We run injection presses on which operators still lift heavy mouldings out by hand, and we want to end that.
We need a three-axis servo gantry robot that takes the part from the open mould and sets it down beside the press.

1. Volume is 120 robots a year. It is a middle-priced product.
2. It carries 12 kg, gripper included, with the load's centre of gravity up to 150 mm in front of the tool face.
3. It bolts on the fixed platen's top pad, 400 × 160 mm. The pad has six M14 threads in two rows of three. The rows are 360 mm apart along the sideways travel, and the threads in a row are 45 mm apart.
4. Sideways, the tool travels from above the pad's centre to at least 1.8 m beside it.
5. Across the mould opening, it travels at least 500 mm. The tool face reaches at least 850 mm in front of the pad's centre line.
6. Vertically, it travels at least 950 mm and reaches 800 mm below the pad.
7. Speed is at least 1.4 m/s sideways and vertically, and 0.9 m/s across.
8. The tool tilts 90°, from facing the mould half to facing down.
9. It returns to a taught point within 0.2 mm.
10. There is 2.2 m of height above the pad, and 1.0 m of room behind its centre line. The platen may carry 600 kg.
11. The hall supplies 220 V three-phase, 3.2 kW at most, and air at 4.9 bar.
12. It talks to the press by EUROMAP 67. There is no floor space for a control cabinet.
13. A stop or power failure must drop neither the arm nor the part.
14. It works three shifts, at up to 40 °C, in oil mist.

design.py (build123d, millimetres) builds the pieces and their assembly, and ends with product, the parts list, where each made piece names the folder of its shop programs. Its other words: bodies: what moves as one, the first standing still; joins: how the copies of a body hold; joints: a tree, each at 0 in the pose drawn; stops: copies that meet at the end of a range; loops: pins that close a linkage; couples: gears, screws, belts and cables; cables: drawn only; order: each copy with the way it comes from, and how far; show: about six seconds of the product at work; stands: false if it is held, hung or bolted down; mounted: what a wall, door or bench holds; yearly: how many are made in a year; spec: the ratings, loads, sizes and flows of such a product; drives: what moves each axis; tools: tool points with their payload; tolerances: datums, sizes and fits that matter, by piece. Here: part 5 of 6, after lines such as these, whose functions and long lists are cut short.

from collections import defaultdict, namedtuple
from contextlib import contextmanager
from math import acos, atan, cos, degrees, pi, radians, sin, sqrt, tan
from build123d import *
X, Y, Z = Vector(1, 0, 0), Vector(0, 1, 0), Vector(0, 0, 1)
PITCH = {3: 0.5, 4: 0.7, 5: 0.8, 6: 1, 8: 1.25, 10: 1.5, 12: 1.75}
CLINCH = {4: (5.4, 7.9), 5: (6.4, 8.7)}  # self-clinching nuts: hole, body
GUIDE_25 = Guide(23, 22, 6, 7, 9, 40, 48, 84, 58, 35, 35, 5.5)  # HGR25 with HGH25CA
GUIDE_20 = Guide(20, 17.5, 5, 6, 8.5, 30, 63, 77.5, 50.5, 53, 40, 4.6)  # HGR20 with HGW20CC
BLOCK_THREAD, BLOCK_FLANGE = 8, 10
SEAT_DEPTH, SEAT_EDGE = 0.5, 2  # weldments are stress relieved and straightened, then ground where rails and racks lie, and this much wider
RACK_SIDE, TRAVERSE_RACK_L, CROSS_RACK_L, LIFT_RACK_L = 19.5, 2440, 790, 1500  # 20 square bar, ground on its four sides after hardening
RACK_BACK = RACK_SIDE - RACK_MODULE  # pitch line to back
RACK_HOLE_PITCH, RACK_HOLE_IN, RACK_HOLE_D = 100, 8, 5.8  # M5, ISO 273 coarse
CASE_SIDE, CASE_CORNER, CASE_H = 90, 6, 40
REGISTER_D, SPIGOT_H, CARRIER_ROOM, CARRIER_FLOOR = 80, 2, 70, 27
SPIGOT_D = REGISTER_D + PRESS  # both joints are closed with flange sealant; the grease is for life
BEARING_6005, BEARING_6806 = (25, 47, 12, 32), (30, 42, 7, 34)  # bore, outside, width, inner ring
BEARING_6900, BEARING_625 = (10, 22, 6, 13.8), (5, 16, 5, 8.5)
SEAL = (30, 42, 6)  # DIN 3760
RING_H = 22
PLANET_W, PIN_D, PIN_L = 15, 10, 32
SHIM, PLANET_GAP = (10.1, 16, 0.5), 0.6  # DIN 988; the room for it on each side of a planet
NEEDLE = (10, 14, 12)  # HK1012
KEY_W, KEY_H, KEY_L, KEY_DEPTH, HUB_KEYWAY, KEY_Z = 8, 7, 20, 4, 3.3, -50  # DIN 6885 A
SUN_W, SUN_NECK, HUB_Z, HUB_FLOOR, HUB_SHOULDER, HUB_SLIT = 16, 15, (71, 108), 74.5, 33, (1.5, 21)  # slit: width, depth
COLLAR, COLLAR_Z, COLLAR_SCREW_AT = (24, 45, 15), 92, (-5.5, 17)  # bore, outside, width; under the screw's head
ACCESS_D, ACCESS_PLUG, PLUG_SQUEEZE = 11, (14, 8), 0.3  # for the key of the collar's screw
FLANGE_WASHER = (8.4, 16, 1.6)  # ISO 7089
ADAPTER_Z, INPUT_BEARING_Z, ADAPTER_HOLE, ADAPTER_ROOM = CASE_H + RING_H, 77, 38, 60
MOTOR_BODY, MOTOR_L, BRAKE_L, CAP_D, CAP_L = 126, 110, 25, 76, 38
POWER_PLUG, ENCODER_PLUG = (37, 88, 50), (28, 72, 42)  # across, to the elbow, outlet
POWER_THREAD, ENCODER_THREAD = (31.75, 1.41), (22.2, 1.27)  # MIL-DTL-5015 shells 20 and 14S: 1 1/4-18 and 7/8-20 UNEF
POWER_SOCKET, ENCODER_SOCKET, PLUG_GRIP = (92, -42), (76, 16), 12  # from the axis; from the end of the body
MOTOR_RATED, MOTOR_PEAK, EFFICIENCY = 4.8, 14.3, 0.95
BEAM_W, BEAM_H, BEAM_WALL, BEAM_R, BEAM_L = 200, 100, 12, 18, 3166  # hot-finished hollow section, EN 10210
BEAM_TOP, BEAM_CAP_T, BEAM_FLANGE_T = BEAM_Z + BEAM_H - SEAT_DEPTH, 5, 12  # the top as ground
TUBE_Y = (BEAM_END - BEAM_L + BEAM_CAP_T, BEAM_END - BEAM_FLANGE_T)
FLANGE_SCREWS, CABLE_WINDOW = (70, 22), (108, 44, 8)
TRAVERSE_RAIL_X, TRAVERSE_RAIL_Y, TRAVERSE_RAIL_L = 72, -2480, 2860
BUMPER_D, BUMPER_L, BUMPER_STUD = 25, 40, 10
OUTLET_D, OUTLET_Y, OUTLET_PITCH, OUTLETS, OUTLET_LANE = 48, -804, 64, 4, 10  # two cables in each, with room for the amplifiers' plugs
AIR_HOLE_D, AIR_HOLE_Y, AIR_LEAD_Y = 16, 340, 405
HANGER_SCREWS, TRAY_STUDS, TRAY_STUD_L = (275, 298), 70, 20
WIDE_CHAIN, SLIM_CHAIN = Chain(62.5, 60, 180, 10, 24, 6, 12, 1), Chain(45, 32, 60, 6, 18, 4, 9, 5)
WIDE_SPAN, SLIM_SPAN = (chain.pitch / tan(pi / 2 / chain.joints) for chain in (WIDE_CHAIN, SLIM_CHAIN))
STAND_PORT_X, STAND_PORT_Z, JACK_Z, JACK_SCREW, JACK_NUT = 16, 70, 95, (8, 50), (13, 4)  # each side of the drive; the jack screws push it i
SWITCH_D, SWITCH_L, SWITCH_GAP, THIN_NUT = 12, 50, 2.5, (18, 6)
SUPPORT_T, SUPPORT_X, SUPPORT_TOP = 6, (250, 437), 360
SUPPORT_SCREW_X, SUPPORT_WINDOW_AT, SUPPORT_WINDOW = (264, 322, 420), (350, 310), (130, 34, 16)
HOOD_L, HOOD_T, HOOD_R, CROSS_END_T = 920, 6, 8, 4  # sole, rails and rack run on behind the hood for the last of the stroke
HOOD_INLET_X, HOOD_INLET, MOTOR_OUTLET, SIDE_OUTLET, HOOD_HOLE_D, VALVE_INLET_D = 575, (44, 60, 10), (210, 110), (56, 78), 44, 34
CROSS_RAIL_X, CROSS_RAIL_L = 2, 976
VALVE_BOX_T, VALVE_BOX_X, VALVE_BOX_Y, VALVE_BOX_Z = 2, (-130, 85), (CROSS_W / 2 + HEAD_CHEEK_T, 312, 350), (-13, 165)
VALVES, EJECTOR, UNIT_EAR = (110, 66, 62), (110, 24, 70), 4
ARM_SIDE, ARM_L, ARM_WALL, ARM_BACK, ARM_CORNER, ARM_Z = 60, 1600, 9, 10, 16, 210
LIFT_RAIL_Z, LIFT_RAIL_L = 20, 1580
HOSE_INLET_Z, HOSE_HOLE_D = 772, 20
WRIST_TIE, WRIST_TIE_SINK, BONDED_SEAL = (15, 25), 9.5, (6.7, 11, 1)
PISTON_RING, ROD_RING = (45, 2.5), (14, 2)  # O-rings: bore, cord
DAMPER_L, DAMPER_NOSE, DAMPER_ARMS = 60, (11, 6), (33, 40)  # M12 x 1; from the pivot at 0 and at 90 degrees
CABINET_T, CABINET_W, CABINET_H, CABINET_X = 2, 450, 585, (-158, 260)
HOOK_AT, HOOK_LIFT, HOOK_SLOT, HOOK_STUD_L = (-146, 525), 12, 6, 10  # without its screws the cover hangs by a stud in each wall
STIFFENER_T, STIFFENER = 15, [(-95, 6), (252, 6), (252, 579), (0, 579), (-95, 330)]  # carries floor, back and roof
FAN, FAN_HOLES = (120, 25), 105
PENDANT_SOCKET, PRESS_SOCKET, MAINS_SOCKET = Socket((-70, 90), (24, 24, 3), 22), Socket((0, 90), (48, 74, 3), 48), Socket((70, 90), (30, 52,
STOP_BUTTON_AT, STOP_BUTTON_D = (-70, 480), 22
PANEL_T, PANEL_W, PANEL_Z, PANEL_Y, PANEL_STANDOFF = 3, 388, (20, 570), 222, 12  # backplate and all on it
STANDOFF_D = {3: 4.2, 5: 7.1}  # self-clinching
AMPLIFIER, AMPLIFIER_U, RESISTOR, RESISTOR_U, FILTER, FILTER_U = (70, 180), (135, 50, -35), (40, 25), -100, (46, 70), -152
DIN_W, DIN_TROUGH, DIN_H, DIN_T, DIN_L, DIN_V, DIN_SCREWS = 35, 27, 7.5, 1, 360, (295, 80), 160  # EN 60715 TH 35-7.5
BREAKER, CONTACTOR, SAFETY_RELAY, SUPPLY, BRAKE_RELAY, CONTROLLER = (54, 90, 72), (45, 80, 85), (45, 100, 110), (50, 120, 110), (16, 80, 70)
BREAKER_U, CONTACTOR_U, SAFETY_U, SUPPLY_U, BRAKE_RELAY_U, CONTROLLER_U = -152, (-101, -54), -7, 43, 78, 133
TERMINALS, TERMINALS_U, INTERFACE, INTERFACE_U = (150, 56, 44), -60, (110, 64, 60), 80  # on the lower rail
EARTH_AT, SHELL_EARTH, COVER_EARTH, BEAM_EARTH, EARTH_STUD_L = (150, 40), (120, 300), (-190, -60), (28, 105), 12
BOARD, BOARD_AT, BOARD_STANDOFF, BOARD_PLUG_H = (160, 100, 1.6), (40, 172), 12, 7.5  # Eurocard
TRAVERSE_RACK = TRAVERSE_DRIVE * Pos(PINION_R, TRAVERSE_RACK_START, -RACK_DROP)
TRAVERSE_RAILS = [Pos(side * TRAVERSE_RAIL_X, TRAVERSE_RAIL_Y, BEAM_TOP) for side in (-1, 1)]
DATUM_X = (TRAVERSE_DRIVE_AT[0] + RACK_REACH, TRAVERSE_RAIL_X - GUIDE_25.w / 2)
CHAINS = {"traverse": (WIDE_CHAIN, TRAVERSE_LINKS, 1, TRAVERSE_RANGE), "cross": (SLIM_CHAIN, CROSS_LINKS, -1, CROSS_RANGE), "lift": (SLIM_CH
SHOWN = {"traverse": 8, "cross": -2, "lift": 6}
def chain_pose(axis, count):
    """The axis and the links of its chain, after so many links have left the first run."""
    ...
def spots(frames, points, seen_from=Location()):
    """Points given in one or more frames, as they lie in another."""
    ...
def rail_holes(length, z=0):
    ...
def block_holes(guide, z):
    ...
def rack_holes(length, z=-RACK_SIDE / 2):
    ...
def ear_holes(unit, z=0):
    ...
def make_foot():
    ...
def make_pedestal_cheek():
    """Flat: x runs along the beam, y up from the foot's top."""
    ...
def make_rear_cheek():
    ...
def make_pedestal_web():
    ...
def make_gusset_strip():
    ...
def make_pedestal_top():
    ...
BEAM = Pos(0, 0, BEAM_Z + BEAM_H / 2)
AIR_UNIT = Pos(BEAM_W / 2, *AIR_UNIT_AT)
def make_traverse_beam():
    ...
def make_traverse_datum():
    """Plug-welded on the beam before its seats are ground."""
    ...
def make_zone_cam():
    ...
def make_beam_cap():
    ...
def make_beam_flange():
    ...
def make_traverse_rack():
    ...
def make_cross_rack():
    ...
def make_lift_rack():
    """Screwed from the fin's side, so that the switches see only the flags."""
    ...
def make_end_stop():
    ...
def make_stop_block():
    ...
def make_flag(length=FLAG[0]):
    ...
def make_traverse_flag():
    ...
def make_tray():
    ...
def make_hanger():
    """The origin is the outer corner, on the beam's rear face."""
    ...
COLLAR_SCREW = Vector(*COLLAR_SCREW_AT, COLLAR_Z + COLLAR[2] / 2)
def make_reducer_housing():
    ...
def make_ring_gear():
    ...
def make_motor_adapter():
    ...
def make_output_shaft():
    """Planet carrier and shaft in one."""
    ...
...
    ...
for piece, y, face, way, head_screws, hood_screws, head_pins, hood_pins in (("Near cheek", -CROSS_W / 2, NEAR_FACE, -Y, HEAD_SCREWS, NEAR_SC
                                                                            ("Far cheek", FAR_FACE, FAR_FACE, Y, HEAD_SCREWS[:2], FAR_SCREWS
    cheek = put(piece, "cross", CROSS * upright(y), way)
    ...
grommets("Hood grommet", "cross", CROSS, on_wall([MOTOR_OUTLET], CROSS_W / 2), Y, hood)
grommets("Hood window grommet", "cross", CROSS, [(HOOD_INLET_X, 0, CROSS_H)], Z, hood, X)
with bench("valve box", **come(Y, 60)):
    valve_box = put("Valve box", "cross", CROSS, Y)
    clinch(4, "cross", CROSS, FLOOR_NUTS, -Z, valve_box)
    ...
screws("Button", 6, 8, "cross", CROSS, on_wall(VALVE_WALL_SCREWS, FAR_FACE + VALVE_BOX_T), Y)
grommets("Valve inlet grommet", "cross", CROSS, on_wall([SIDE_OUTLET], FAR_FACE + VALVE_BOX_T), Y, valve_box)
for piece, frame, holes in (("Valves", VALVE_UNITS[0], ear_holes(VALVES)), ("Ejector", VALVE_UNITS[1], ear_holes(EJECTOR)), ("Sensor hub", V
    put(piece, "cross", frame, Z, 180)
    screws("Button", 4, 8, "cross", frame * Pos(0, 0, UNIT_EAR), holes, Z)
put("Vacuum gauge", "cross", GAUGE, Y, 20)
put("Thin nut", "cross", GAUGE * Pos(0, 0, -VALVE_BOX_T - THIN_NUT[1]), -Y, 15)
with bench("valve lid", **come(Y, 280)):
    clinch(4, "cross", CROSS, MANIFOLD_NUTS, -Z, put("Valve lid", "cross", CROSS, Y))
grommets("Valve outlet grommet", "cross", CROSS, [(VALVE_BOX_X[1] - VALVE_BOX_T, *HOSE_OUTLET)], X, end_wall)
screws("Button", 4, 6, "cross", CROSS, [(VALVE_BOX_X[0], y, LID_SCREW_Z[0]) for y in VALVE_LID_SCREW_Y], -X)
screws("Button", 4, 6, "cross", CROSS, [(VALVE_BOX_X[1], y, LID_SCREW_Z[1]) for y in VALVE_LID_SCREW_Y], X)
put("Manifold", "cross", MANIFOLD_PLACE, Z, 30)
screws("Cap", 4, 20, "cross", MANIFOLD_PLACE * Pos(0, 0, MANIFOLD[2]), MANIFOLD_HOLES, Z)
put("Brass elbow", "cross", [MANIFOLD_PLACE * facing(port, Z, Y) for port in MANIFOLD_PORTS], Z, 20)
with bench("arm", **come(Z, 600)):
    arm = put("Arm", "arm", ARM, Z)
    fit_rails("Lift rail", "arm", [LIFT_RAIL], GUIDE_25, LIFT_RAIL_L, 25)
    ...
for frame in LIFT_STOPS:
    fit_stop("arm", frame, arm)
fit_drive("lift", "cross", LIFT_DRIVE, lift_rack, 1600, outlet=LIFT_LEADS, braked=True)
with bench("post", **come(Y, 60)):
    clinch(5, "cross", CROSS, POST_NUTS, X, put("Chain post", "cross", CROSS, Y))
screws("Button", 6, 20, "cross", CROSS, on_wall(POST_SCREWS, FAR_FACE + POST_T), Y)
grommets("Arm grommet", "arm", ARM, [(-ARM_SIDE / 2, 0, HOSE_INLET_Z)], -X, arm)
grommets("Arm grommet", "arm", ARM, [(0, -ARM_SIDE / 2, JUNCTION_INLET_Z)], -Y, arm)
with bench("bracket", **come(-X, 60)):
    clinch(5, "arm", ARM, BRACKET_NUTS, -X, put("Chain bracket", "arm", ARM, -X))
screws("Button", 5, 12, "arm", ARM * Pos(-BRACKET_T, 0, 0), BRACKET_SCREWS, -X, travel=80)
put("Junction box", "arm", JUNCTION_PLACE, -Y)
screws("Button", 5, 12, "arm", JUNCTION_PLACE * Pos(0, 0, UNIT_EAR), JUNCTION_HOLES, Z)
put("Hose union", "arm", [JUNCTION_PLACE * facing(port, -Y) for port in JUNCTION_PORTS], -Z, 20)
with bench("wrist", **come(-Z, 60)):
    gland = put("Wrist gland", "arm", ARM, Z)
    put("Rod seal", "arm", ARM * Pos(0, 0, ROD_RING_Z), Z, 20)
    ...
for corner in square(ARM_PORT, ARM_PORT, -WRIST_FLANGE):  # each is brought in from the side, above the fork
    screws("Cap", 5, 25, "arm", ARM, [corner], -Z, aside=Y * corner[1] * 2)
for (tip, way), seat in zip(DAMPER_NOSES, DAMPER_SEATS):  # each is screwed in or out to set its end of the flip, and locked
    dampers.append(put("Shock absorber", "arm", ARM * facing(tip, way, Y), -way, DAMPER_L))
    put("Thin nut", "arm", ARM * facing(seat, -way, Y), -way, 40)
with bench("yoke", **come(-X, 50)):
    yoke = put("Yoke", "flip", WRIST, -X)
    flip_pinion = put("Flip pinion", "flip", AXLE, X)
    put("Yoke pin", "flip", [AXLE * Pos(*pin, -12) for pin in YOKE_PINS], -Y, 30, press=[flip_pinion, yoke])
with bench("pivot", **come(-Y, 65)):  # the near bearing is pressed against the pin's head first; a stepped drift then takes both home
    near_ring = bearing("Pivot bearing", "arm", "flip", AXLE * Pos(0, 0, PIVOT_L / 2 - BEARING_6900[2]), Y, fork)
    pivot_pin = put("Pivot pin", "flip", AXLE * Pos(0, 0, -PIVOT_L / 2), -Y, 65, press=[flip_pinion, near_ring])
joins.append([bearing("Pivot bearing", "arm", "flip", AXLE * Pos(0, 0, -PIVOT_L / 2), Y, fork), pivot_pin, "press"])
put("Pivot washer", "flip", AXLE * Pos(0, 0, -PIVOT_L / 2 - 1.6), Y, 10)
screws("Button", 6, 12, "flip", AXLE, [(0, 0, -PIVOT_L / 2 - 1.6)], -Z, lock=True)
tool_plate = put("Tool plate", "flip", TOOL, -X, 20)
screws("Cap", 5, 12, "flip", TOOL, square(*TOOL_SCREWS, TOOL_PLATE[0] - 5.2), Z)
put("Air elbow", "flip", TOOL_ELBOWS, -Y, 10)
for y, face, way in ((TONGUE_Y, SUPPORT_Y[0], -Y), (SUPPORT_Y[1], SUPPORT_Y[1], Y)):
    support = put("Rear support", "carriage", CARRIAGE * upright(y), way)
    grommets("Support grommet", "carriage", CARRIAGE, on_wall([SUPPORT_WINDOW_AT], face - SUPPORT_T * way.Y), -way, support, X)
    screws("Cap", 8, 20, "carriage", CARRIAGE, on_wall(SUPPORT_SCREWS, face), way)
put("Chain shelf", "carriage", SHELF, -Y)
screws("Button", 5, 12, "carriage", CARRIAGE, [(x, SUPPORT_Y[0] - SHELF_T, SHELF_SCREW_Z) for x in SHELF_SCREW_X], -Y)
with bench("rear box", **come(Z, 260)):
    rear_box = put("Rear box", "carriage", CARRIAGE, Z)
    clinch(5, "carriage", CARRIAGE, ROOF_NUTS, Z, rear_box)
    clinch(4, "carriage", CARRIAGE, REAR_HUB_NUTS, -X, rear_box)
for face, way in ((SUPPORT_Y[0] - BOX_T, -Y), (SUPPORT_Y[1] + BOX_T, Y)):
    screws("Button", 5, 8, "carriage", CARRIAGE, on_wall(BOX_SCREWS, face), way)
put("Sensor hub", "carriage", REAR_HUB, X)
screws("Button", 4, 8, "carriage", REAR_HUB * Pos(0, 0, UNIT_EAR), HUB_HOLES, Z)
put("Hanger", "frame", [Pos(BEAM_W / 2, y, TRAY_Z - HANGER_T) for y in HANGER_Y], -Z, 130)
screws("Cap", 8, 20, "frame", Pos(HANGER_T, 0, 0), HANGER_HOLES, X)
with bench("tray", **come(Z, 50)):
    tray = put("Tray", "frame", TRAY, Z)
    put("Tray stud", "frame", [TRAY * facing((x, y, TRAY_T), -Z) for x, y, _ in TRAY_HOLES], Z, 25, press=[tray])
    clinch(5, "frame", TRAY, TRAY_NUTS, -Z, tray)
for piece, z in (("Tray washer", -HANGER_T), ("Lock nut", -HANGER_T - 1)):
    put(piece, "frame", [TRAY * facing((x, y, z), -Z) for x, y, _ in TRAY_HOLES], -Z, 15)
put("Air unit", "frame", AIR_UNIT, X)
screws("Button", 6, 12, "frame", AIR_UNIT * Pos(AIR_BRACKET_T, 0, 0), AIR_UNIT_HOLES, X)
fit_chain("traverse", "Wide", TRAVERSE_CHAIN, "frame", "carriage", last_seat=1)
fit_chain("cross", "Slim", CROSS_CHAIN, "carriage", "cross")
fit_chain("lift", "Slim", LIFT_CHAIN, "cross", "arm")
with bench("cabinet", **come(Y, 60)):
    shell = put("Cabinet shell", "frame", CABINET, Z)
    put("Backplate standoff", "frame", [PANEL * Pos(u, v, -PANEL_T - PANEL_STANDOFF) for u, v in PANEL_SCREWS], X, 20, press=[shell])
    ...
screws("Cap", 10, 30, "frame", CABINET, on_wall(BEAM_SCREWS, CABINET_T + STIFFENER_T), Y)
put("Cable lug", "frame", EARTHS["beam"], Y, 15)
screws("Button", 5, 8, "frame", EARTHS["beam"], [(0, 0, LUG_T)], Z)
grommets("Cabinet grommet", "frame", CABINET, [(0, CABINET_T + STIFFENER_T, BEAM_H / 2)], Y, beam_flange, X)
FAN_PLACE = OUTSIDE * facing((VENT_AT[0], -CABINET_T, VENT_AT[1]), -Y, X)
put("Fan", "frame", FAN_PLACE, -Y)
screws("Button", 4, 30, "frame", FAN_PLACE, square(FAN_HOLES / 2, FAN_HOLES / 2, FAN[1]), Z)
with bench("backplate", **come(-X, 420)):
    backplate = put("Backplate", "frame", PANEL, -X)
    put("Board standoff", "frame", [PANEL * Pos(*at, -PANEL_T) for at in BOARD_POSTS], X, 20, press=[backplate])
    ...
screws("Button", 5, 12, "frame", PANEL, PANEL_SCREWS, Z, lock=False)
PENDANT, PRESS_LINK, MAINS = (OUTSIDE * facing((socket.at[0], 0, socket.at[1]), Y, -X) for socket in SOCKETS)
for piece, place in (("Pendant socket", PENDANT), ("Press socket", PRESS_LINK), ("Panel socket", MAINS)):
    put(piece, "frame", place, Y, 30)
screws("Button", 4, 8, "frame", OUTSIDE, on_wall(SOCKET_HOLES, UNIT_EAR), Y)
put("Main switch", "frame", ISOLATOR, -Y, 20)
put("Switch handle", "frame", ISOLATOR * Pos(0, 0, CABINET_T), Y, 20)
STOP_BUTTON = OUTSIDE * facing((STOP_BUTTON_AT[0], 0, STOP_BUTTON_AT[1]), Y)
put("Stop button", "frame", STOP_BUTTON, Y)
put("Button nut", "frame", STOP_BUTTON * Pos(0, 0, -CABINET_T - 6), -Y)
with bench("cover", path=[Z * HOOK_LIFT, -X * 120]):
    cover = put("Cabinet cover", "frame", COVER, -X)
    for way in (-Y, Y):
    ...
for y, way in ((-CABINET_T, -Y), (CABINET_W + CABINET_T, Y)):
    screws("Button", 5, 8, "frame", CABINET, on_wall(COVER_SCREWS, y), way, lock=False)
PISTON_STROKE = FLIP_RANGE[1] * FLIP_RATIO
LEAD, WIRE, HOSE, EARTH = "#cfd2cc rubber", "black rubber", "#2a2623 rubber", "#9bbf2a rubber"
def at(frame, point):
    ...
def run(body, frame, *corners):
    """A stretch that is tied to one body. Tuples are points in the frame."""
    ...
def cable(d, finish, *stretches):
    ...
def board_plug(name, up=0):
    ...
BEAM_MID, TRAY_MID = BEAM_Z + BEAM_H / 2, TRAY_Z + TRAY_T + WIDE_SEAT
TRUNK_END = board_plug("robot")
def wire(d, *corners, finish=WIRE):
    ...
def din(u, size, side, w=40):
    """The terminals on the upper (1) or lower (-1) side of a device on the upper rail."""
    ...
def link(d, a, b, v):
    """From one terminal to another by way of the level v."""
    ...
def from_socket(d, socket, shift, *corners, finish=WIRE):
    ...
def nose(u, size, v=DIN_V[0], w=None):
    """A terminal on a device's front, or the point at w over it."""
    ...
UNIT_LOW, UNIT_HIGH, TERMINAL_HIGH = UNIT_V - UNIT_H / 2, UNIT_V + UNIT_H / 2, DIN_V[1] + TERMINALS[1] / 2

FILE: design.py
wire(8, (FILTER_U, UNIT_LOW + 60, FILTER[1]), (FILTER_U, UNIT_LOW + 60, 120), (CONTACTOR_U[0], UNIT_LOW + 10, 120), (CONTACTOR_U[0], UNIT_LOW - 15, 55), din(CONTACTOR_U[0], CONTACTOR, 1, 55))
link(7, din(CONTACTOR_U[0], CONTACTOR, -1, 55), din(CONTACTOR_U[1], CONTACTOR, -1, 55), 228)
wire(8, din(CONTACTOR_U[1], CONTACTOR, 1, 55), (CONTACTOR_U[1], UNIT_LOW, 55))
for k in (0, 1):  # the amplifiers pass the mains, the DC link and the controller's bus on
    for d, w in ((8, 60), (7, 105), (5, 150)):
        link(d, (AMPLIFIER_U[k] - 22, UNIT_HIGH, w), (AMPLIFIER_U[k + 1] + 2, UNIT_HIGH, w), UNIT_HIGH + 28)
link(5, (RESISTOR_U, UNIT_HIGH, 16), (AMPLIFIER_U[2] - 22, UNIT_HIGH, 16), UNIT_HIGH + 22)
link(3, (RESISTOR_U + 12, UNIT_LOW, 12), din(SAFETY_U - 12, SAFETY_RELAY, 1, 30), 360)  # its thermal switch
link(7, din(BREAKER_U + 16, BREAKER, 1, 20), din(SUPPLY_U, SUPPLY, 1, 20), 381)  # to the 24 V supply
link(4, din(SUPPLY_U + 12, SUPPLY, 1, 50), din(CONTROLLER_U - 25, CONTROLLER, 1, 50), 372)
link(4, din(SUPPLY_U - 12, SUPPLY, 1, 80), din(SAFETY_U, SAFETY_RELAY, 1, 80), 372)
wire(4, din(SUPPLY_U, SUPPLY, -1, 70), (SUPPLY_U, 190, 70), (TERMINALS_U + 20, 150, 60), (TERMINALS_U + 20, 135, 24), (TERMINALS_U + 20, TERMINAL_HIGH, 24))
wire(4, (TERMINALS_U - 20, TERMINAL_HIGH, 20), (TERMINALS_U - 20, 190, 20), board_plug("supply", up=40), board_plug("supply"))
for u in CONTACTOR_U:  # coils
    link(3, din(SAFETY_U, SAFETY_RELAY, -1, 66 + (u == CONTACTOR_U[0]) * 16), din(u + 12, CONTACTOR, -1, 66), 214 if u == CONTACTOR_U[0] else 232)
wire(4, at(STOP_BUTTON, (0, 0, -45)), at(STOP_BUTTON, (0, 0, -80)), (SAFETY_U, DIN_V[0], 220), (SAFETY_U, DIN_V[0], SAFETY_RELAY[2]))
wire(5, din(CONTROLLER_U, CONTROLLER, 1), (CONTROLLER_U, UNIT_LOW, 40))  # bus to the amplifiers
wire(4, (CONTROLLER_U - 8, DIN_V[0], CONTROLLER[2]), (CONTROLLER_U - 8, DIN_V[0], 92), board_plug("bus", up=77), board_plug("bus"))
from_socket(6, PENDANT, 4, (CONTROLLER_U + 25, 200, 140), nose(CONTROLLER_U + 25, CONTROLLER, w=125), nose(CONTROLLER_U + 25, CONTROLLER))
from_socket(5, PENDANT, -5, (SAFETY_U - 14, 200, 200), nose(SAFETY_U - 14, SAFETY_RELAY, DIN_V[0] - 16, 150), nose(SAFETY_U - 14, SAFETY_RELAY, DIN_V[0] - 16))  # stop, enabling switch, reset
from_socket(12, PRESS_LINK, 10, nose(INTERFACE_U, INTERFACE, DIN_V[1], 170), nose(INTERFACE_U, INTERFACE, DIN_V[1]))
wire(6, board_plug("press"), board_plug("press", up=70), nose(INTERFACE_U - 40, INTERFACE, DIN_V[1], 88), nose(INTERFACE_U - 40, INTERFACE, DIN_V[1]))
wire(5, nose(INTERFACE_U + 40, INTERFACE, DIN_V[1]), nose(INTERFACE_U + 40, INTERFACE, DIN_V[1], 100), nose(CONTROLLER_U + 8, CONTROLLER, w=100), nose(CONTROLLER_U + 8, CONTROLLER))
for (u, size), (next_u, next_size) in (((CONTACTOR_U[0], CONTACTOR), (CONTACTOR_U[1] - 8, CONTACTOR)), ((CONTACTOR_U[1] + 8, CONTACTOR), (SAFETY_U - 14, SAFETY_RELAY))):  # mirror contacts
    wire(3, nose(u, size), nose(u, size, w=next_size[2] + 15), nose(next_u, next_size, w=next_size[2] + 15), nose(next_u, next_size))
wire(3, board_plug("fan"), board_plug("fan", up=115), (-120, 360, 135), at(FAN_PLACE, (-52, 30, FAN[1] + 30)), at(FAN_PLACE, (-52, 30, FAN[1])))
wire(4, board_plug("brake"), board_plug("brake", up=125), (SAFETY_U, DIN_V[0] - 16, 145), (SAFETY_U, DIN_V[0] - 16, SAFETY_RELAY[2]))
wire(4, nose(SAFETY_U, SAFETY_RELAY, DIN_V[0] + 16), nose(SAFETY_U, SAFETY_RELAY, DIN_V[0] + 16, 135), nose(BRAKE_RELAY_U, BRAKE_RELAY, w=135), nose(BRAKE_RELAY_U, BRAKE_RELAY))
link(5, din(BRAKE_RELAY_U, BRAKE_RELAY, 1, 25), (AMPLIFIER_U[0] - 20, UNIT_LOW, 25), 366)  # its coil, and the pair that joins the lift motor's cable
from_socket(6, PRESS_LINK, -16, (SAFETY_U, 200, 180), (SAFETY_U, 215, 92), din(SAFETY_U, SAFETY_RELAY, -1, 92))  # stop, guard and mould area free
wire(8, din(CONTROLLER_U + 28, CONTROLLER, -1, 45), (CONTROLLER_U + 28, 175, 45), (TERMINALS_U + 46, 175, 75), nose(TERMINALS_U + 46, TERMINALS, DIN_V[1], 75), nose(TERMINALS_U + 46, TERMINALS, DIN_V[1]))  # spare inputs and outputs
wire(5, nose(SAFETY_U + 14, SAFETY_RELAY), nose(SAFETY_U + 14, SAFETY_RELAY, w=160), TRUNK_END + Vector(-100, 14, 0), TRUNK_END + Vector(-4, 14, 0))  # joins the trunk: zone and arm-up switches, the valves' plus

wire(6, board_plug("outputs"), board_plug("outputs", up=60), TRUNK_END + Vector(-56, -14, 0), TRUNK_END + Vector(-4, -14, 0))  # joins the trunk
LOW_ROW = DIN_V[0] - 16
wire(4, nose(SAFETY_U + 14, SAFETY_RELAY, LOW_ROW), nose(SAFETY_U + 14, SAFETY_RELAY, LOW_ROW, 130), nose(CONTROLLER_U - 38, CONTROLLER, LOW_ROW, 130), nose(CONTROLLER_U - 38, CONTROLLER, LOW_ROW))  # quick stop
wire(4, nose(CONTROLLER_U - 25, CONTROLLER, LOW_ROW), nose(CONTROLLER_U - 25, CONTROLLER, LOW_ROW, 115), TRUNK_END + Vector(-80, 28, 0), TRUNK_END + Vector(-4, 28, 0))  # joins the trunk: third valve and ejector
AIR_LEAD = at(AIR_UNIT, AIR_SWITCH_LEAD)
cable(4, WIRE, run("frame", HERE, AIR_LEAD, (AIR_LEAD.X, AIR_LEAD_Y, BEAM_MID), (65, AIR_LEAD_Y, BEAM_MID), (44, 590, BEAM_MID + 13), (44, 700, BEAM_MID + 13), TRUNK_END + Vector(-60, -28, 0), TRUNK_END + Vector(4, -28, 0)))

def rolled(axis, count):
    """The axis after so many links have left its chain's first run."""
    pose, furthest, first_run = chain_pose(axis, count), chain_pose(axis, SHOWN[axis]), CHAINS[axis][1][0]
    return {joint: angle for k, (joint, angle) in enumerate(pose.items()) if k <= first_run or furthest[joint]}


def travel(axis, start, end, seconds):
    way = 1 if end > start else -1
    return [{"move": rolled(axis, count), "seconds": seconds / abs(end - start), "steady": True} for count in range(start + way, end + way, way)]


show = [
    *travel("traverse", 0, SHOWN["traverse"], 0.9),  # over the mould
    *travel("cross", 0, SHOWN["cross"], 0.3),  # over the gap between its halves
    *travel("lift", 0, SHOWN["lift"], 0.7),  # down into it
    *travel("cross", SHOWN["cross"], 0, 0.3),  # on to the part
    *travel("cross", 0, SHOWN["cross"], 0.3),  # strip it off the core
    *travel("lift", SHOWN["lift"], 0, 0.7),
    *travel("traverse", SHOWN["traverse"], 0, 0.9),  # out beside the press
    *travel("cross", SHOWN["cross"], 0, 0.3),
    {"move": {"piston": PISTON_STROKE}, "seconds": 0.5},
    *travel("lift", 0, 4, 0.5),  # set the part down
    *travel("lift", 4, 0, 0.5),
    {"move": {"piston": 0}, "seconds": 0.5},
]

# ================================================================ pieces
WHITE, DARK, YELLOW, BLACK = "#eceee9 paint", "#3b4347 paint", "#f4b80a paint", "#17191b paint"
S235, DC01, ALLOY, FREE = "mild steel S235", "steel DC01", "aluminium 6061-T6", "free-cutting steel 11SMnPb30"
CASE_STEEL, TOUGH_STEEL = "case-hardening steel 16MnCr5", "alloy steel 42CrMo4"
MADE = {
    (S235, WHITE): ["Foot", "Pedestal web", "Pedestal cheek", "Rear cheek", "Gusset strip", "Pedestal top", "Traverse beam", "Beam cap", "Beam flange", "Traverse datum", "Cross sole", "Cross hood", "Cross end", "Cross datum"],
    (DC01, WHITE): ["Cabinet shell", "Near wall", "Far wall", "Vent hood", "Cabinet cover", "Cover top", "Cover chin"],
    (S235, DARK): ["Near cheek", "Far cheek", "Hanger"],
    (S235, BLACK): ["Rear support", "Chain shelf"],
    (DC01, DARK): ["Rear box", "Valve box", "Valve box front", "Valve box back", "Valve lid", "Chain post", "Chain bracket", "Tray"],
    (S235, "zinc steel"): ["Stiffener", "Flag", "Traverse flag", "Zone cam", "Switch bracket"],
    ("galvanised steel DX51D", "zinc steel"): ["Backplate"],
    (ALLOY, "aluminium"): ["Carriage plate", "Reducer housing", "Stop block", "Nose block", "Piston", "Yoke", "Tool plate"],
    ("brass C360", "nickel"): ["Wrist gland"],
    (ALLOY, WHITE): ["Drive stand", "End stop"],
    (ALLOY, DARK): ["Head plate", "Anvil", "Arm cap", "Motor adapter"],
    (ALLOY, YELLOW): ["Wrist cylinder", "Wrist fork"],
    ("aluminium 6063-T6", DARK): ["Arm"],
    ("steel C45", "blackened steel"): ["Carrier ring", "Pivot pin"],
    ("steel C45", "steel"): ["Traverse rack", "Cross rack", "Lift rack", "Pinion spacer"],
    (CASE_STEEL, "steel"): ["Pinion", "Planet", "Sun"],
    (TOUGH_STEEL, "steel"): ["Output shaft", "Rack rod"],
    (TOUGH_STEEL, "blackened steel"): ["Ring gear", "Flip pinion"],
    (FREE, "blackened steel"): ["Inner spacer", "Outer spacer", "End washer", "Roller bush", "Roller sleeve"],
    ("FR4", "green"): ["IO board"],
}


def thread(male, d, start, end, pitch=None):
    return {"male": male, "d": d, "pitch": pitch or PITCH[d], "from": Vector(start), "to": Vector(end)}


def stud(d, length, pitch=None):
    return [thread(True, d, (0, 0, 0), (0, 0, -length), pitch)]


def socket_thread(size, socket, z=0):
    reach, back = socket
    return [thread(True, size[0], (0, PLUG_GRIP + 3 - reach, z + back), (0, -reach, z + back), size[1])]


def plug_thread(size):
    return [thread(False, size[0], (0, 0, 0), (0, 0, PLUG_GRIP), size[1])]


def bought(name, material, finish, grams=None, **more):
    return {"bought": name, "material": material, "finish": finish, **({"grams": grams} if grams else {}), **more}


HARD, NYLON, GREY = "bearing steel 100Cr6", "PA6-GF30", "#c9ccce plastic"
MOTOR = f"AC servo motor, 130 frame, 1 kW, 220 V, {MOTOR_RATED} N m rated, {MOTOR_PEAK} N m peak, 2000 rpm rated, 3000 at most, absolute encoder"
BRAKE_MOTOR = MOTOR + ", 24 V holding brake 8 N m"
TRAVERSE_GUIDE, CROSS_GUIDE, LIFT_GUIDE = (f"profile rail guide {size}, {length} long" for size, length in (("HGH25", TRAVERSE_RAIL_L), ("HGW20", CROSS_RAIL_L), ("HGH25", LIFT_RAIL_L)))
WIDE_NAME, SLIM_NAME = (f"cable chain {chain.width} x {chain.height}, pitch {chain.pitch}, bend radius {span / 2:.0f}, locking end brackets," for chain, span in ((WIDE_CHAIN, WIDE_SPAN), (SLIM_CHAIN, SLIM_SPAN)))
BLOCK_THREADS = [thread(False, 6, top, Vector(top) - Z * (BLOCK_THREAD + 2)) for top in block_holes(GUIDE_25, GUIDE_25.height)]
BOUGHT = {
    **{piece: {"bought": size} for piece, size in screw_sizes.items()},
    **{piece: {"bought": size, "finish": "blackened steel"} for piece, size in dowel_sizes.items()},
    "Jack screw": {"bought": "ISO4026 M8x50"},
    "Jack nut": {"bought": "ISO4035 M8"},
    "Thin nut": {"bought": "ISO4035 M12x1"},
    **{f"Clinch nut M{size}": {"bought": f"CLINCH M{size}"} for size in CLINCH},
    **{f"{name} grommet": bought(f"push-in grommet for a {hole} hole", "rubber EPDM", "black rubber")
       for name, hole in (("Beam", OUTLET_D), ("Air", AIR_HOLE_D), ("Arm", HOSE_HOLE_D), ("Hood", HOOD_HOLE_D), ("Valve inlet", VALVE_INLET_D), ("Valve outlet", HOOD_HOLE_D))},
    **{f"{name} grommet": bought(f"push-in grommet for a {size[0]} x {size[1]} window", "rubber EPDM", "black rubber")
       for name, size in (("Cabinet", CABLE_WINDOW), ("Support", SUPPORT_WINDOW), ("Hood window", HOOD_INLET))},
    "Earth stud": {"bought": f"STUD M5x{EARTH_STUD_L}"},
    "Cover stud": {"bought": f"STUD M5x{HOOK_STUD_L}"},
    "Cable lug": bought("ring cable lug DIN 46237 5 - 2.5", "copper", "tin"),
    "Flange washer": {"bought": "ISO7089 M8"},
    "Bonded seal": bought("bonded sealing washer M6, steel with an NBR lip", S235, "zinc steel"),
    "Tray stud": {"bought": f"STUD M5x{TRAY_STUD_L}"},
    "Lock nut": {"bought": "ISO7040 M5"},
    "Tray washer": {"bought": "ISO7089 M5"},
    "Pivot washer": {"bought": "ISO7089 M6"},
    "Large washer": bought("washer ISO 7093 M5", S235, "zinc steel"),
    "Planet pin": bought(f"hardened and ground dowel pin ISO 8734 {PIN_D} x {PIN_L}", HARD, "steel"),
    "Yoke pin": {"bought": "ISO2338 5x24"},
    "Backplate standoff": {"bought": f"STANDOFF M5x{PANEL_STANDOFF}"},
    "Board standoff": {"bought": f"STANDOFF M3x{BOARD_STANDOFF}"},
    "Magnet": {"bought": "MAGNET 8x4"},
    "Piston seal": {"bought": "ORING 45x2.5"},
    "Rod seal": {"bought": "ORING 14x2"},
    **{f"{name} {ring} ring": {"bought": f"BEARING {size}"} for name, size in (("Output bearing", 6005), ("Pivot bearing", 6900), ("Roller", 625)) for ring in ("inner", "outer")},
    **{f"Input bearing {ring} ring": bought("sealed ball bearing 6806-2RS, 30 x 42 x 7", HARD, "steel", grams) for ring, grams in (("inner", 10), ("outer", 16))},
    "Clamp collar": bought("slit clamp collar 24 x 45 x 15 for an M6 screw", "steel C45", "blackened steel", threads=[thread(False, 6, (HUB_SLIT[0] / 2, COLLAR_SCREW.Y, COLLAR[2] / 2), (12, COLLAR_SCREW.Y, COLLAR[2] / 2))]),
    "Access plug": bought(f"rubber blanking plug for an {ACCESS_D} hole", "rubber NBR", "black rubber"),
    "Shim": bought("hardened shim washer DIN 988 10 x 16 x 0.5", "spring steel", "steel"),
    "Grease nozzle": bought("grease nozzle tube 4 x 1, side outlet", "brass C360", "nickel"),
    "Shock absorber": bought("self-compensating high-energy shock absorber M12 x 1 with stop collar, 10 mm stroke, 18 J a stroke", "steel C45", "blackened steel", 42, threads=[thread(True, SWITCH_D, (0, 0, DAMPER_NOSE[1]), (0, 0, DAMPER_L), 1)]),
    "Needle bearing": bought("drawn cup needle bearing HK1012", HARD, "steel", 5),
    "Circlip": bought("circlip DIN 472 47 x 1.75", "spring steel", "blackened steel", flexible=True),
    "Shaft seal": bought("shaft seal DIN 3760 A 30 x 42 x 6", "rubber NBR", "black rubber", 8),
    "Key": bought(f"parallel key DIN 6885 A {KEY_W} x {KEY_H} x {KEY_L}", "steel C45", "steel"),
    "Traverse rail": bought(TRAVERSE_GUIDE, HARD, "steel", 9180),
    "Traverse block": bought(TRAVERSE_GUIDE, HARD, "blackened steel", 510, threads=BLOCK_THREADS),
    "Cross rail": bought(CROSS_GUIDE, HARD, "steel", 2110),
    "Cross block": bought(CROSS_GUIDE, HARD, "blackened steel", 400),
    "Lift rail": bought(LIFT_GUIDE, HARD, "steel", 5070),
    "Lift block": bought(LIFT_GUIDE, HARD, "blackened steel", 510, threads=BLOCK_THREADS),
    "Motor": bought(MOTOR, ALLOY, BLACK, 7100, threads=socket_thread(POWER_THREAD, POWER_SOCKET, MOTOR_L)),
    "Motor shaft": bought(MOTOR, "steel C45", "steel", 220),
    "Motor encoder": bought(MOTOR, ALLOY, "aluminium", 300, threads=socket_thread(ENCODER_THREAD, ENCODER_SOCKET)),
    "Brake motor": bought(BRAKE_MOTOR, ALLOY, BLACK, 9100, threads=socket_thread(POWER_THREAD, POWER_SOCKET, MOTOR_L + BRAKE_L)),
    "Brake motor shaft": bought(BRAKE_MOTOR, "steel C45", "steel", 220),
    "Brake motor encoder": bought(BRAKE_MOTOR, ALLOY, DARK, 300, threads=socket_thread(ENCODER_THREAD, ENCODER_SOCKET)),
    "Power plug": bought("keyed elbow plug MS3108 size 20, 7 poles, 23 A", ALLOY, "#5c664f paint", 140, threads=plug_thread(POWER_THREAD)),
    "Encoder plug": bought("keyed elbow plug MS3108 size 14S, 7 poles", ALLOY, "#5c664f paint", 90, threads=plug_thread(ENCODER_THREAD)),
    **{f"Wide chain {part}": bought(f"{WIDE_NAME} {part}", NYLON, "#2b3032 plastic", 150) for part in ("link", "foot", "head")},
    **{f"Slim chain {part}": bought(f"{SLIM_NAME} {part}", NYLON, "#2b3032 plastic", 30) for part in ("link", "foot", "head")},
    "Bumper": bought(f"urethane bumper {BUMPER_D} x {BUMPER_L}, 90 Shore A, 50 J, with M8 stud", "TPU", "#4a3a34 rubber", 35, threads=stud(8, BUMPER_STUD)),
    "Proximity switch": bought("inductive proximity switch M12 x 1, 4 mm, 24 V PNP", "brass C360", "nickel", 25, threads=[thread(True, SWITCH_D, (0, 0, 0), (0, 0, SWITCH_L - 6), 1)]),
    "Reed switch": bought("two-point cylinder reed switch for a 6 mm groove, 24 V", "PA6", GREY, 3),
    "Grease nipple": bought("grease nipple DIN 71412 A M6", FREE, "zinc steel", threads=stud(6, 6)),
    "Flow control": bought("air throttle elbow M5 for 4 mm hose", "brass C360", "nickel", 8, threads=stud(5, 4)),
    "Air elbow": bought("push-in air elbow M5 for 4 mm hose", "brass C360", "nickel", 8, threads=stud(5, 4)),
    "Brass elbow": bought("elbow fitting M10 x 1 for 6 mm hose", "brass CW617N", "brass", 40, threads=stud(10, 4, 1)),
    "Hose union": bought("push-in union M10 x 1", "brass C360", "nickel", 20, threads=stud(10, 8, 1)),
    "Manifold": bought("air distribution block, two ports M10 x 1", ALLOY, DARK, 60, threads=[thread(False, 10, port, Vector(port) - Z * 8, 1) for port in MANIFOLD_PORTS]),
    "Junction box": bought("die-cast junction box with terminals", "aluminium A380", DARK, 260, threads=[thread(False, 10, port, Vector(port) + Y * 12, 1) for port in JUNCTION_PORTS]),
    "Valves": bought("three 5/2 double-solenoid valves on a base, 24 V 1 W a coil", ALLOY, GREY, 700),
    "Ejector": bought("vacuum ejector, normally open, with check valve and vacuum switch, 24 V", "PA6", GREY, 250),
    "Vacuum gauge": bought("vacuum gauge 40, M12 x 1", "ABS", "black plastic", 60, threads=stud(SWITCH_D, 12, 1)),
    "Sensor hub": bought("terminal box, 40 ways, seven glands, 24 V", "PA6", "black plastic", 160),
    "Air unit": bought("filter regulator with lockable shut-off and exhaust valve, check valve, pressure switch and bracket, 10 bar", ALLOY, DARK, 900),
    "Servo amplifier": bought("servo amplifier 220 V 1 kW, 7.6 A rated, 23 A peak, with dynamic brake, brake output, braking chopper and terminals for a shared DC link", "PC-ABS V0", GREY, 1800),
    "Braking resistor": bought("braking resistor 40 ohm 200 W, with thermal cut-out switch, break contact", ALLOY, "aluminium", 400),
    "Noise filter": bought("three-phase noise filter 250 V 20 A", DC01, "zinc steel", 1100),
    "DIN rail": bought(f"DIN rail TH 35 x 7.5, {DIN_L} long", "galvanised steel DX51D", "zinc steel"),
    "Breaker": bought("circuit breaker, three poles, 20 A", "PA6 V0", GREY, 380),
    "Contactor": bought("contactor, three poles, 25 A, with mirror contact, 24 V coil", "PA6 V0", GREY, 480),
    "Safety relay": bought("configurable safety relay 24 V, 16 inputs, six potential-free safety contacts, signal outputs, off-delay, monitored reset", "PA6 V0", "yellow plastic", 300),
    "Brake relay": bought("relay on a rail socket, 24 V coil, 8 A, with varistor", "PA6 V0", GREY, 70),
    "Press interface": bought("EUROMAP 67 interface module 24 V, 12 potential-free relay contacts, 14 isolated inputs", "PA6 V0", GREY, 300),
    "Power supply": bought("power supply 220 V to 24 V 5 A 120 W", "PA6 V0", GREY, 650),
    "Motion controller": bought("three-axis motion controller 24 V 10 W, quick-stop input, 4 sinking valve outputs, 14 spare inputs and 12 spare outputs", "PA6 V0", GREY, 450),
    "Terminal block": bought("terminal block, 30 ways and 4 for earth, 24 A", "PA6 V0", GREY, 300),
    "Fan": bought("fan 120 x 25, 24 V 4 W", "PBT-GF30", "black plastic", 160),
    "Panel socket": bought("heavy-duty panel inlet, size 10 A, three poles and earth, 250 V 25 A", "aluminium A380", GREY, 120),
    "Press socket": bought("EUROMAP 67 panel socket, 50 poles, 24 V", "aluminium A380", GREY, 260),
    "Pendant socket": bought("heavy-duty panel socket, size 3 A, 21 poles, 24 V", "aluminium A380", GREY, 60),
    "Main switch": bought("main switch, three poles, 25 A, for a 22 mm hole", "PA6 V0", GREY, 150, threads=[thread(True, STOP_BUTTON_D, (0, 0, 0), (0, 0, CABINET_T + 8), 1.5)]),
    "Switch handle": bought("padlockable rotary handle, M22 x 1.5", "PA6", "red plastic", 50, threads=[thread(False, STOP_BUTTON_D, (0, 0, 0), (0, 0, 10), 1.5)]),
    "Stop button": bought("emergency stop button 22 mm, two break contacts", "PA6", "red plastic", 60, threads=stud(STOP_BUTTON_D, 14, 1.5)),
    "Button nut": bought("lock nut M22 x 1.5", "PA6", "black plastic", threads=[thread(False, STOP_BUTTON_D, (0, 0, 0), (0, 0, 6), 1.5)]),
}


def held(points, d, zone):
    return [{"at": Vector(point), "d": d, "position": zone} for point in points]


TOLERANCES = {
    "Traverse beam": {"general": "ISO 2768-mK", "datums": [[DATUM_X[1] + SEAT_EDGE, 0, BEAM_H / 2 - SEAT_DEPTH], [-BEAM_W / 2, 0, 0], [0, TUBE_Y[1], BEAM_H / 2 - BEAM_WALL / 2]],
                      "features": held(spots(TRAVERSE_RAILS, rail_holes(TRAVERSE_RAIL_L, -4), BEAM), GUIDE_25.screw, 0.6) + held(spots(TRAVERSE_RACK * Pos(0, 0, -4), rack_holes(TRAVERSE_RACK_L), BEAM), 5, 0.6)},
    "Traverse rack": {"general": "ISO 2768-mK", "datums": [[RACK_BACK - 2, 20, -RACK_SIDE / 2], [RACK_BACK, 20, 0], [RACK_BACK - 2, 0, 0]], "features": held(rack_holes(TRAVERSE_RACK_L, 0), RACK_HOLE_D, 0.45)},
    "Reducer housing": {"general": "ISO 2768-mK", "datums": [[0, CASE_SIDE / 2 - 2, 0], [BEARING_6005[1] / 2, 0, 0]], "features": [{"at": [SPIGOT_D / 2, 0, CASE_H + 1], "size": "h7"}]},
    "Motor adapter": {"general": "ISO 2768-mK", "datums": [[0, CASE_SIDE / 2, ADAPTER_Z]], "features": [{"at": [SPIGOT_D / 2, 0, ADAPTER_Z - 1], "size": "h7"}]},
    "Ring gear": {"general": "ISO 2768-mK", "datums": [[0, CASE_SIDE / 2 - 2, 0]], "features": [{"at": [REGISTER_D / 2, 0, z], "size": "H7"} for z in (1, RING_H - 1)]},
    "together": [["Yoke", "Flip pinion"], ["Pedestal top", "Traverse beam"], ["Cross rack", "Cross sole"], ["Anvil", "Head plate"], *(["Stop block", seat] for seat in ("Carriage plate", "Cross sole", "Arm")),
                 *([cheek, seat] for cheek in ("Near cheek", "Far cheek") for seat in ("Head plate", "Cross hood"))],
}

if __name__ == "__main__":

    def each(piece, shape):
        return [place * shape for place in places[piece]]

    assembly = Compound(children=[
        *each("Foot", make_foot()),  # Foot
        *each("Pedestal web", make_pedestal_web()),  # Pedestal web
        *each("Pedestal cheek", make_pedestal_cheek()),  # Pedestal cheek
        *each("Rear cheek", make_rear_cheek()),  # Rear cheek
        *each("Gusset strip", make_gusset_strip()),  # Gusset strip
        *each("Pedestal top", make_pedestal_top()),  # Pedestal top
        *each("Traverse beam", make_traverse_beam()),  # Traverse beam
        *each("Beam cap", make_beam_cap()),  # Beam cap
        *each("Beam flange", make_beam_flange()),  # Beam flange
        *each("Traverse datum", make_traverse_datum()),  # Traverse datum
        *each("Beam grommet", make_grommet(OUTLET_D, BEAM_WALL)),  # Beam grommet
        *each("Air grommet", make_grommet(AIR_HOLE_D, BEAM_WALL)),  # Air grommet
        *each("Traverse rail", make_rail(GUIDE_25, TRAVERSE_RAIL_L)),  # Traverse rail
        *each("Traverse rack", make_traverse_rack()),  # Traverse rack
        *each("Flag", make_flag()),  # Flag
        *each("Traverse flag", make_traverse_flag()),  # Traverse flag
        *each("Zone cam", make_zone_cam()),  # Zone cam
        *each("Traverse block", make_guide_block(GUIDE_25)),  # Traverse block
        *each("Carriage plate", make_carriage_plate()),  # Carriage plate
        *each("End stop", make_end_stop()),  # End stop
        *each("Bumper", make_bumper()),  # Bumper
        *each("Switch bracket", make_switch_bracket()),  # Switch bracket
        *each("Proximity switch", make_switch()),  # Proximity switch
        *each("Thin nut", make_nut(SWITCH_D, *THIN_NUT)),  # Thin nut
        *each("Drive stand", make_drive_stand()),  # Drive stand
        *each("Grease nipple", make_nipple()),  # Grease nipple
        *each("Cross block", make_guide_block(GUIDE_20)),  # Cross block
        *each("Stop block", make_stop_block()),  # Stop block
        *each("Cross sole", make_cross_sole()),  # Cross sole
        *each("Cross hood", make_cross_hood()),  # Cross hood
        *each("Cross end", make_cross_end()),  # Cross end
        *each("Cross datum", make_cross_datum()),  # Cross datum
        *each("Cross rail", make_rail(GUIDE_20, CROSS_RAIL_L)),  # Cross rail
        *each("Cross rack", make_cross_rack()),  # Cross rack
        *each("Reducer housing", make_reducer_housing()),  # Reducer housing
        *each("Output bearing outer ring", make_outer_ring(BEARING_6005)),  # Output bearing outer ring
        *each("Output bearing inner ring", make_inner_ring(BEARING_6005)),  # Output bearing inner ring
        *each("Outer spacer", make_outer_spacer()),  # Outer spacer
        *each("Inner spacer", make_inner_spacer()),  # Inner spacer
        *each("Circlip", make_circlip()),  # Circlip
        *each("Output shaft", make_output_shaft()),  # Output shaft
        *each("Shaft seal", make_ring(*SEAL)),  # Shaft seal
        *each("Pinion spacer", make_pinion_spacer()),  # Pinion spacer
        *each("Key", make_key()),  # Key
        *each("Pinion", make_pinion()),  # Pinion
        *each("End washer", make_end_washer()),  # End washer
        *each("Grease nozzle", make_nozzle()),  # Grease nozzle
        *each("Shim", make_ring(*SHIM)),  # Shim

        *each("Planet pin", make_pin(PIN_D, PIN_L)),  # Planet pin
        *each("Planet", make_planet()),  # Planet
        *each("Needle bearing", make_ring(NEEDLE[0] + 0.03, *NEEDLE[1:])),  # Needle bearing
        *each("Carrier ring", make_carrier_ring()),  # Carrier ring
        *each("Flange washer", make_ring(*FLANGE_WASHER)),  # Flange washer
        *each("Ring gear", make_ring_gear()),  # Ring gear
        *each("Motor adapter", make_motor_adapter()),  # Motor adapter
        *each("Input bearing outer ring", make_outer_ring(BEARING_6806)),  # Input bearing outer ring
        *each("Input bearing inner ring", make_inner_ring(BEARING_6806)),  # Input bearing inner ring
        *each("Motor", make_motor(MOTOR_L)),  # Motor
        *each("Motor shaft", make_motor_shaft()),  # Motor shaft
        *each("Motor encoder", make_encoder()),  # Motor encoder
        *each("Sun", make_sun()),  # Sun
        *each("Clamp collar", make_collar()),  # Clamp collar
        *each("Access plug", make_blind_plug(ACCESS_D, *ACCESS_PLUG)),  # Access plug
        *each("Power plug", make_plug(POWER_PLUG, POWER_THREAD)),  # Power plug
        *each("Encoder plug", make_plug(ENCODER_PLUG, ENCODER_THREAD)),  # Encoder plug
        *each("Jack screw", make_set_screw()),  # Jack screw
        *each("Jack nut", make_nut(JACK_SCREW[0], *JACK_NUT)),  # Jack nut
        *each("Head plate", make_head_plate()),  # Head plate
        *each("Lift block", make_guide_block(GUIDE_25)),  # Lift block
        *each("Anvil", make_anvil()),  # Anvil
        *each("Nose block", make_nose_block()),  # Nose block
        *each("Near cheek", make_near_cheek()),  # Near cheek
        *each("Far cheek", make_far_cheek()),  # Far cheek
        *each("Hood grommet", make_grommet(HOOD_HOLE_D, HOOD_T)),  # Hood grommet
        *each("Hood window grommet", make_window_grommet(HOOD_INLET, HOOD_T)),  # Hood window grommet
        *each("Valve box", make_valve_box()),  # Valve box
        *each("Valve box front", make_valve_box_front()),  # Valve box front
        *each("Valve box back", make_valve_box_back()),  # Valve box back
        *each("Clinch nut M4", make_clinch_nut(4)),  # Clinch nut M4
        *each("Valve inlet grommet", make_grommet(VALVE_INLET_D, VALVE_BOX_T)),  # Valve inlet grommet
        *each("Valves", make_valves()),  # Valves
        *each("Ejector", make_eared(EJECTOR, ear_holes(EJECTOR), 4)),  # Ejector
        *each("Sensor hub", make_sensor_hub()),  # Sensor hub
        *each("Vacuum gauge", make_gauge()),  # Vacuum gauge
        *each("Valve lid", make_valve_lid()),  # Valve lid
        *each("Valve outlet grommet", make_grommet(HOOD_HOLE_D, VALVE_BOX_T)),  # Valve outlet grommet
        *each("Manifold", make_manifold()),  # Manifold
        *each("Brass elbow", make_elbow(10, 16, 26, 18)),  # Brass elbow
        *each("Arm", make_arm()),  # Arm
        *each("Lift rail", make_rail(GUIDE_25, LIFT_RAIL_L)),  # Lift rail
        *each("Lift rack", make_lift_rack()),  # Lift rack
        *each("Arm cap", make_arm_cap()),  # Arm cap
        *each("Brake motor", make_motor(MOTOR_L + BRAKE_L)),  # Brake motor
        *each("Brake motor shaft", make_motor_shaft()),  # Brake motor shaft
        *each("Brake motor encoder", make_encoder()),  # Brake motor encoder
        *each("Chain post", make_chain_post()),  # Chain post
        *each("Clinch nut M5", make_clinch_nut(5)),  # Clinch nut M5
        *each("Arm grommet", make_grommet(HOSE_HOLE_D, ARM_WALL)),  # Arm grommet
        *each("Chain bracket", make_chain_bracket()),  # Chain bracket
        *each("Junction box", make_junction_box()),  # Junction box
        *each("Hose union", make_union()),  # Hose union
        *each("Wrist fork", make_wrist_fork()),  # Wrist fork
        *each("Wrist gland", make_wrist_gland()),  # Wrist gland
        *each("Rod seal", make_o_ring(*ROD_RING)),  # Rod seal
        *each("Piston seal", make_o_ring(*PISTON_RING)),  # Piston seal
        *each("Rack rod", make_rack_rod()),  # Rack rod
        *each("Piston", make_piston()),  # Piston
        *each("Bonded seal", make_ring(*BONDED_SEAL)),  # Bonded seal
        *each("Magnet", make_magnet()),  # Magnet
        *each("Wrist cylinder", make_wrist_cylinder()),  # Wrist cylinder
        *each("Roller outer ring", make_outer_ring(BEARING_625)),  # Roller outer ring
        *each("Roller inner ring", make_inner_ring(BEARING_625)),  # Roller inner ring
        *each("Roller bush", make_roller_bush()),  # Roller bush
        *each("Roller sleeve", make_roller_sleeve()),  # Roller sleeve
        *each("Large washer", make_ring(5.3, 15, 1.2)),  # Large washer
        *each("Reed switch", make_reed_switch()),  # Reed switch
        *each("Flow control", make_elbow(5, 9, 7, 14)),  # Flow control
        *each("Shock absorber", make_damper()),  # Shock absorber
        *each("Yoke", make_yoke()),  # Yoke
        *each("Flip pinion", make_flip_pinion()),  # Flip pinion
        *each("Yoke pin", make_pin(5, 24)),  # Yoke pin
        *each("Pivot bearing outer ring", make_outer_ring(BEARING_6900)),  # Pivot bearing outer ring
        *each("Pivot bearing inner ring", make_inner_ring(BEARING_6900)),  # Pivot bearing inner ring
        *each("Pivot pin", make_pivot_pin()),  # Pivot pin
        *each("Pivot washer", make_ring(6.4, 12, 1.6)),  # Pivot washer
        *each("Tool plate", make_tool_plate()),  # Tool plate
        *each("Air elbow", make_elbow(5, 9, 7, 14)),  # Air elbow
        *each("Rear support", make_rear_support()),  # Rear support
        *each("Support grommet", make_window_grommet(SUPPORT_WINDOW, SUPPORT_T)),  # Support grommet
        *each("Chain shelf", make_chain_shelf()),  # Chain shelf
        *each("Rear box", make_rear_box()),  # Rear box
        *each("Hanger", make_hanger()),  # Hanger
        *each("Tray", make_tray()),  # Tray
        *each("Tray stud", make_stud(TRAY_STUD_L)),  # Tray stud
        *each("Tray washer", make_ring(5.3, 10, 1)),  # Tray washer
        *each("Lock nut", make_lock_nut()),  # Lock nut
        *each("Air unit", make_air_unit()),  # Air unit
        *each("Wide chain foot", make_link(WIDE_CHAIN, pins=False, seat=-1)),  # Wide chain foot
        *each("Wide chain head", make_link(WIDE_CHAIN, eyes=False, seat=1)),  # Wide chain head
        *each("Wide chain link", make_link(WIDE_CHAIN)),  # Wide chain link
        *each("Slim chain foot", make_link(SLIM_CHAIN, pins=False, seat=-1)),  # Slim chain foot
        *each("Slim chain head", make_link(SLIM_CHAIN, eyes=False, seat=-1)),  # Slim chain head
        *each("Slim chain link", make_link(SLIM_CHAIN)),  # Slim chain link
        *each("Cabinet shell", make_cabinet_shell()),  # Cabinet shell
        *each("Backplate standoff", make_ring(5, STANDOFF_D[5], PANEL_STANDOFF)),  # Backplate standoff
        *each("Earth stud", make_stud(EARTH_STUD_L)),  # Earth stud
        *each("Near wall", make_near_wall()),  # Near wall
        *each("Vent hood", make_vent_hood()),  # Vent hood
        *each("Far wall", make_far_wall()),  # Far wall
        *each("Stiffener", make_stiffener()),  # Stiffener
        *each("Cable lug", make_cable_lug()),  # Cable lug
        *each("Cabinet grommet", make_window_grommet(CABLE_WINDOW, BEAM_FLANGE_T + CABINET_T + STIFFENER_T)),  # Cabinet grommet
        *each("Fan", make_fan()),  # Fan
        *each("Backplate", make_backplate()),  # Backplate
        *each("Board standoff", make_ring(3, STANDOFF_D[3], BOARD_STANDOFF)),  # Board standoff
        *each("DIN rail", make_din_rail()),  # DIN rail
        *each("Servo amplifier", make_panel_unit(AMPLIFIER, fins=8)),  # Servo amplifier
        *each("Braking resistor", make_panel_unit(RESISTOR)),  # Braking resistor
        *each("Noise filter", make_panel_unit(FILTER)),  # Noise filter
        *each("Breaker", make_din_unit(BREAKER)),  # Breaker
        *each("Contactor", make_din_unit(CONTACTOR)),  # Contactor
        *each("Safety relay", make_din_unit(SAFETY_RELAY)),  # Safety relay
        *each("Power supply", make_din_unit(SUPPLY)),  # Power supply
        *each("Brake relay", make_din_unit(BRAKE_RELAY)),  # Brake relay
        *each("Motion controller", make_din_unit(CONTROLLER)),  # Motion controller
        *each("Terminal block", make_din_unit(TERMINALS)),  # Terminal block
        *each("Press interface", make_din_unit(INTERFACE)),  # Press interface
        *each("IO board", make_io_board()),  # IO board
        *each("Pendant socket", make_socket(PENDANT_SOCKET)),  # Pendant socket
        *each("Press socket", make_socket(PRESS_SOCKET)),  # Press socket
        *each("Panel socket", make_socket(MAINS_SOCKET)),  # Panel socket
        *each("Main switch", make_main_switch()),  # Main switch
        *each("Switch handle", make_switch_handle()),  # Switch handle
        *each("Stop button", make_stop_button()),  # Stop button
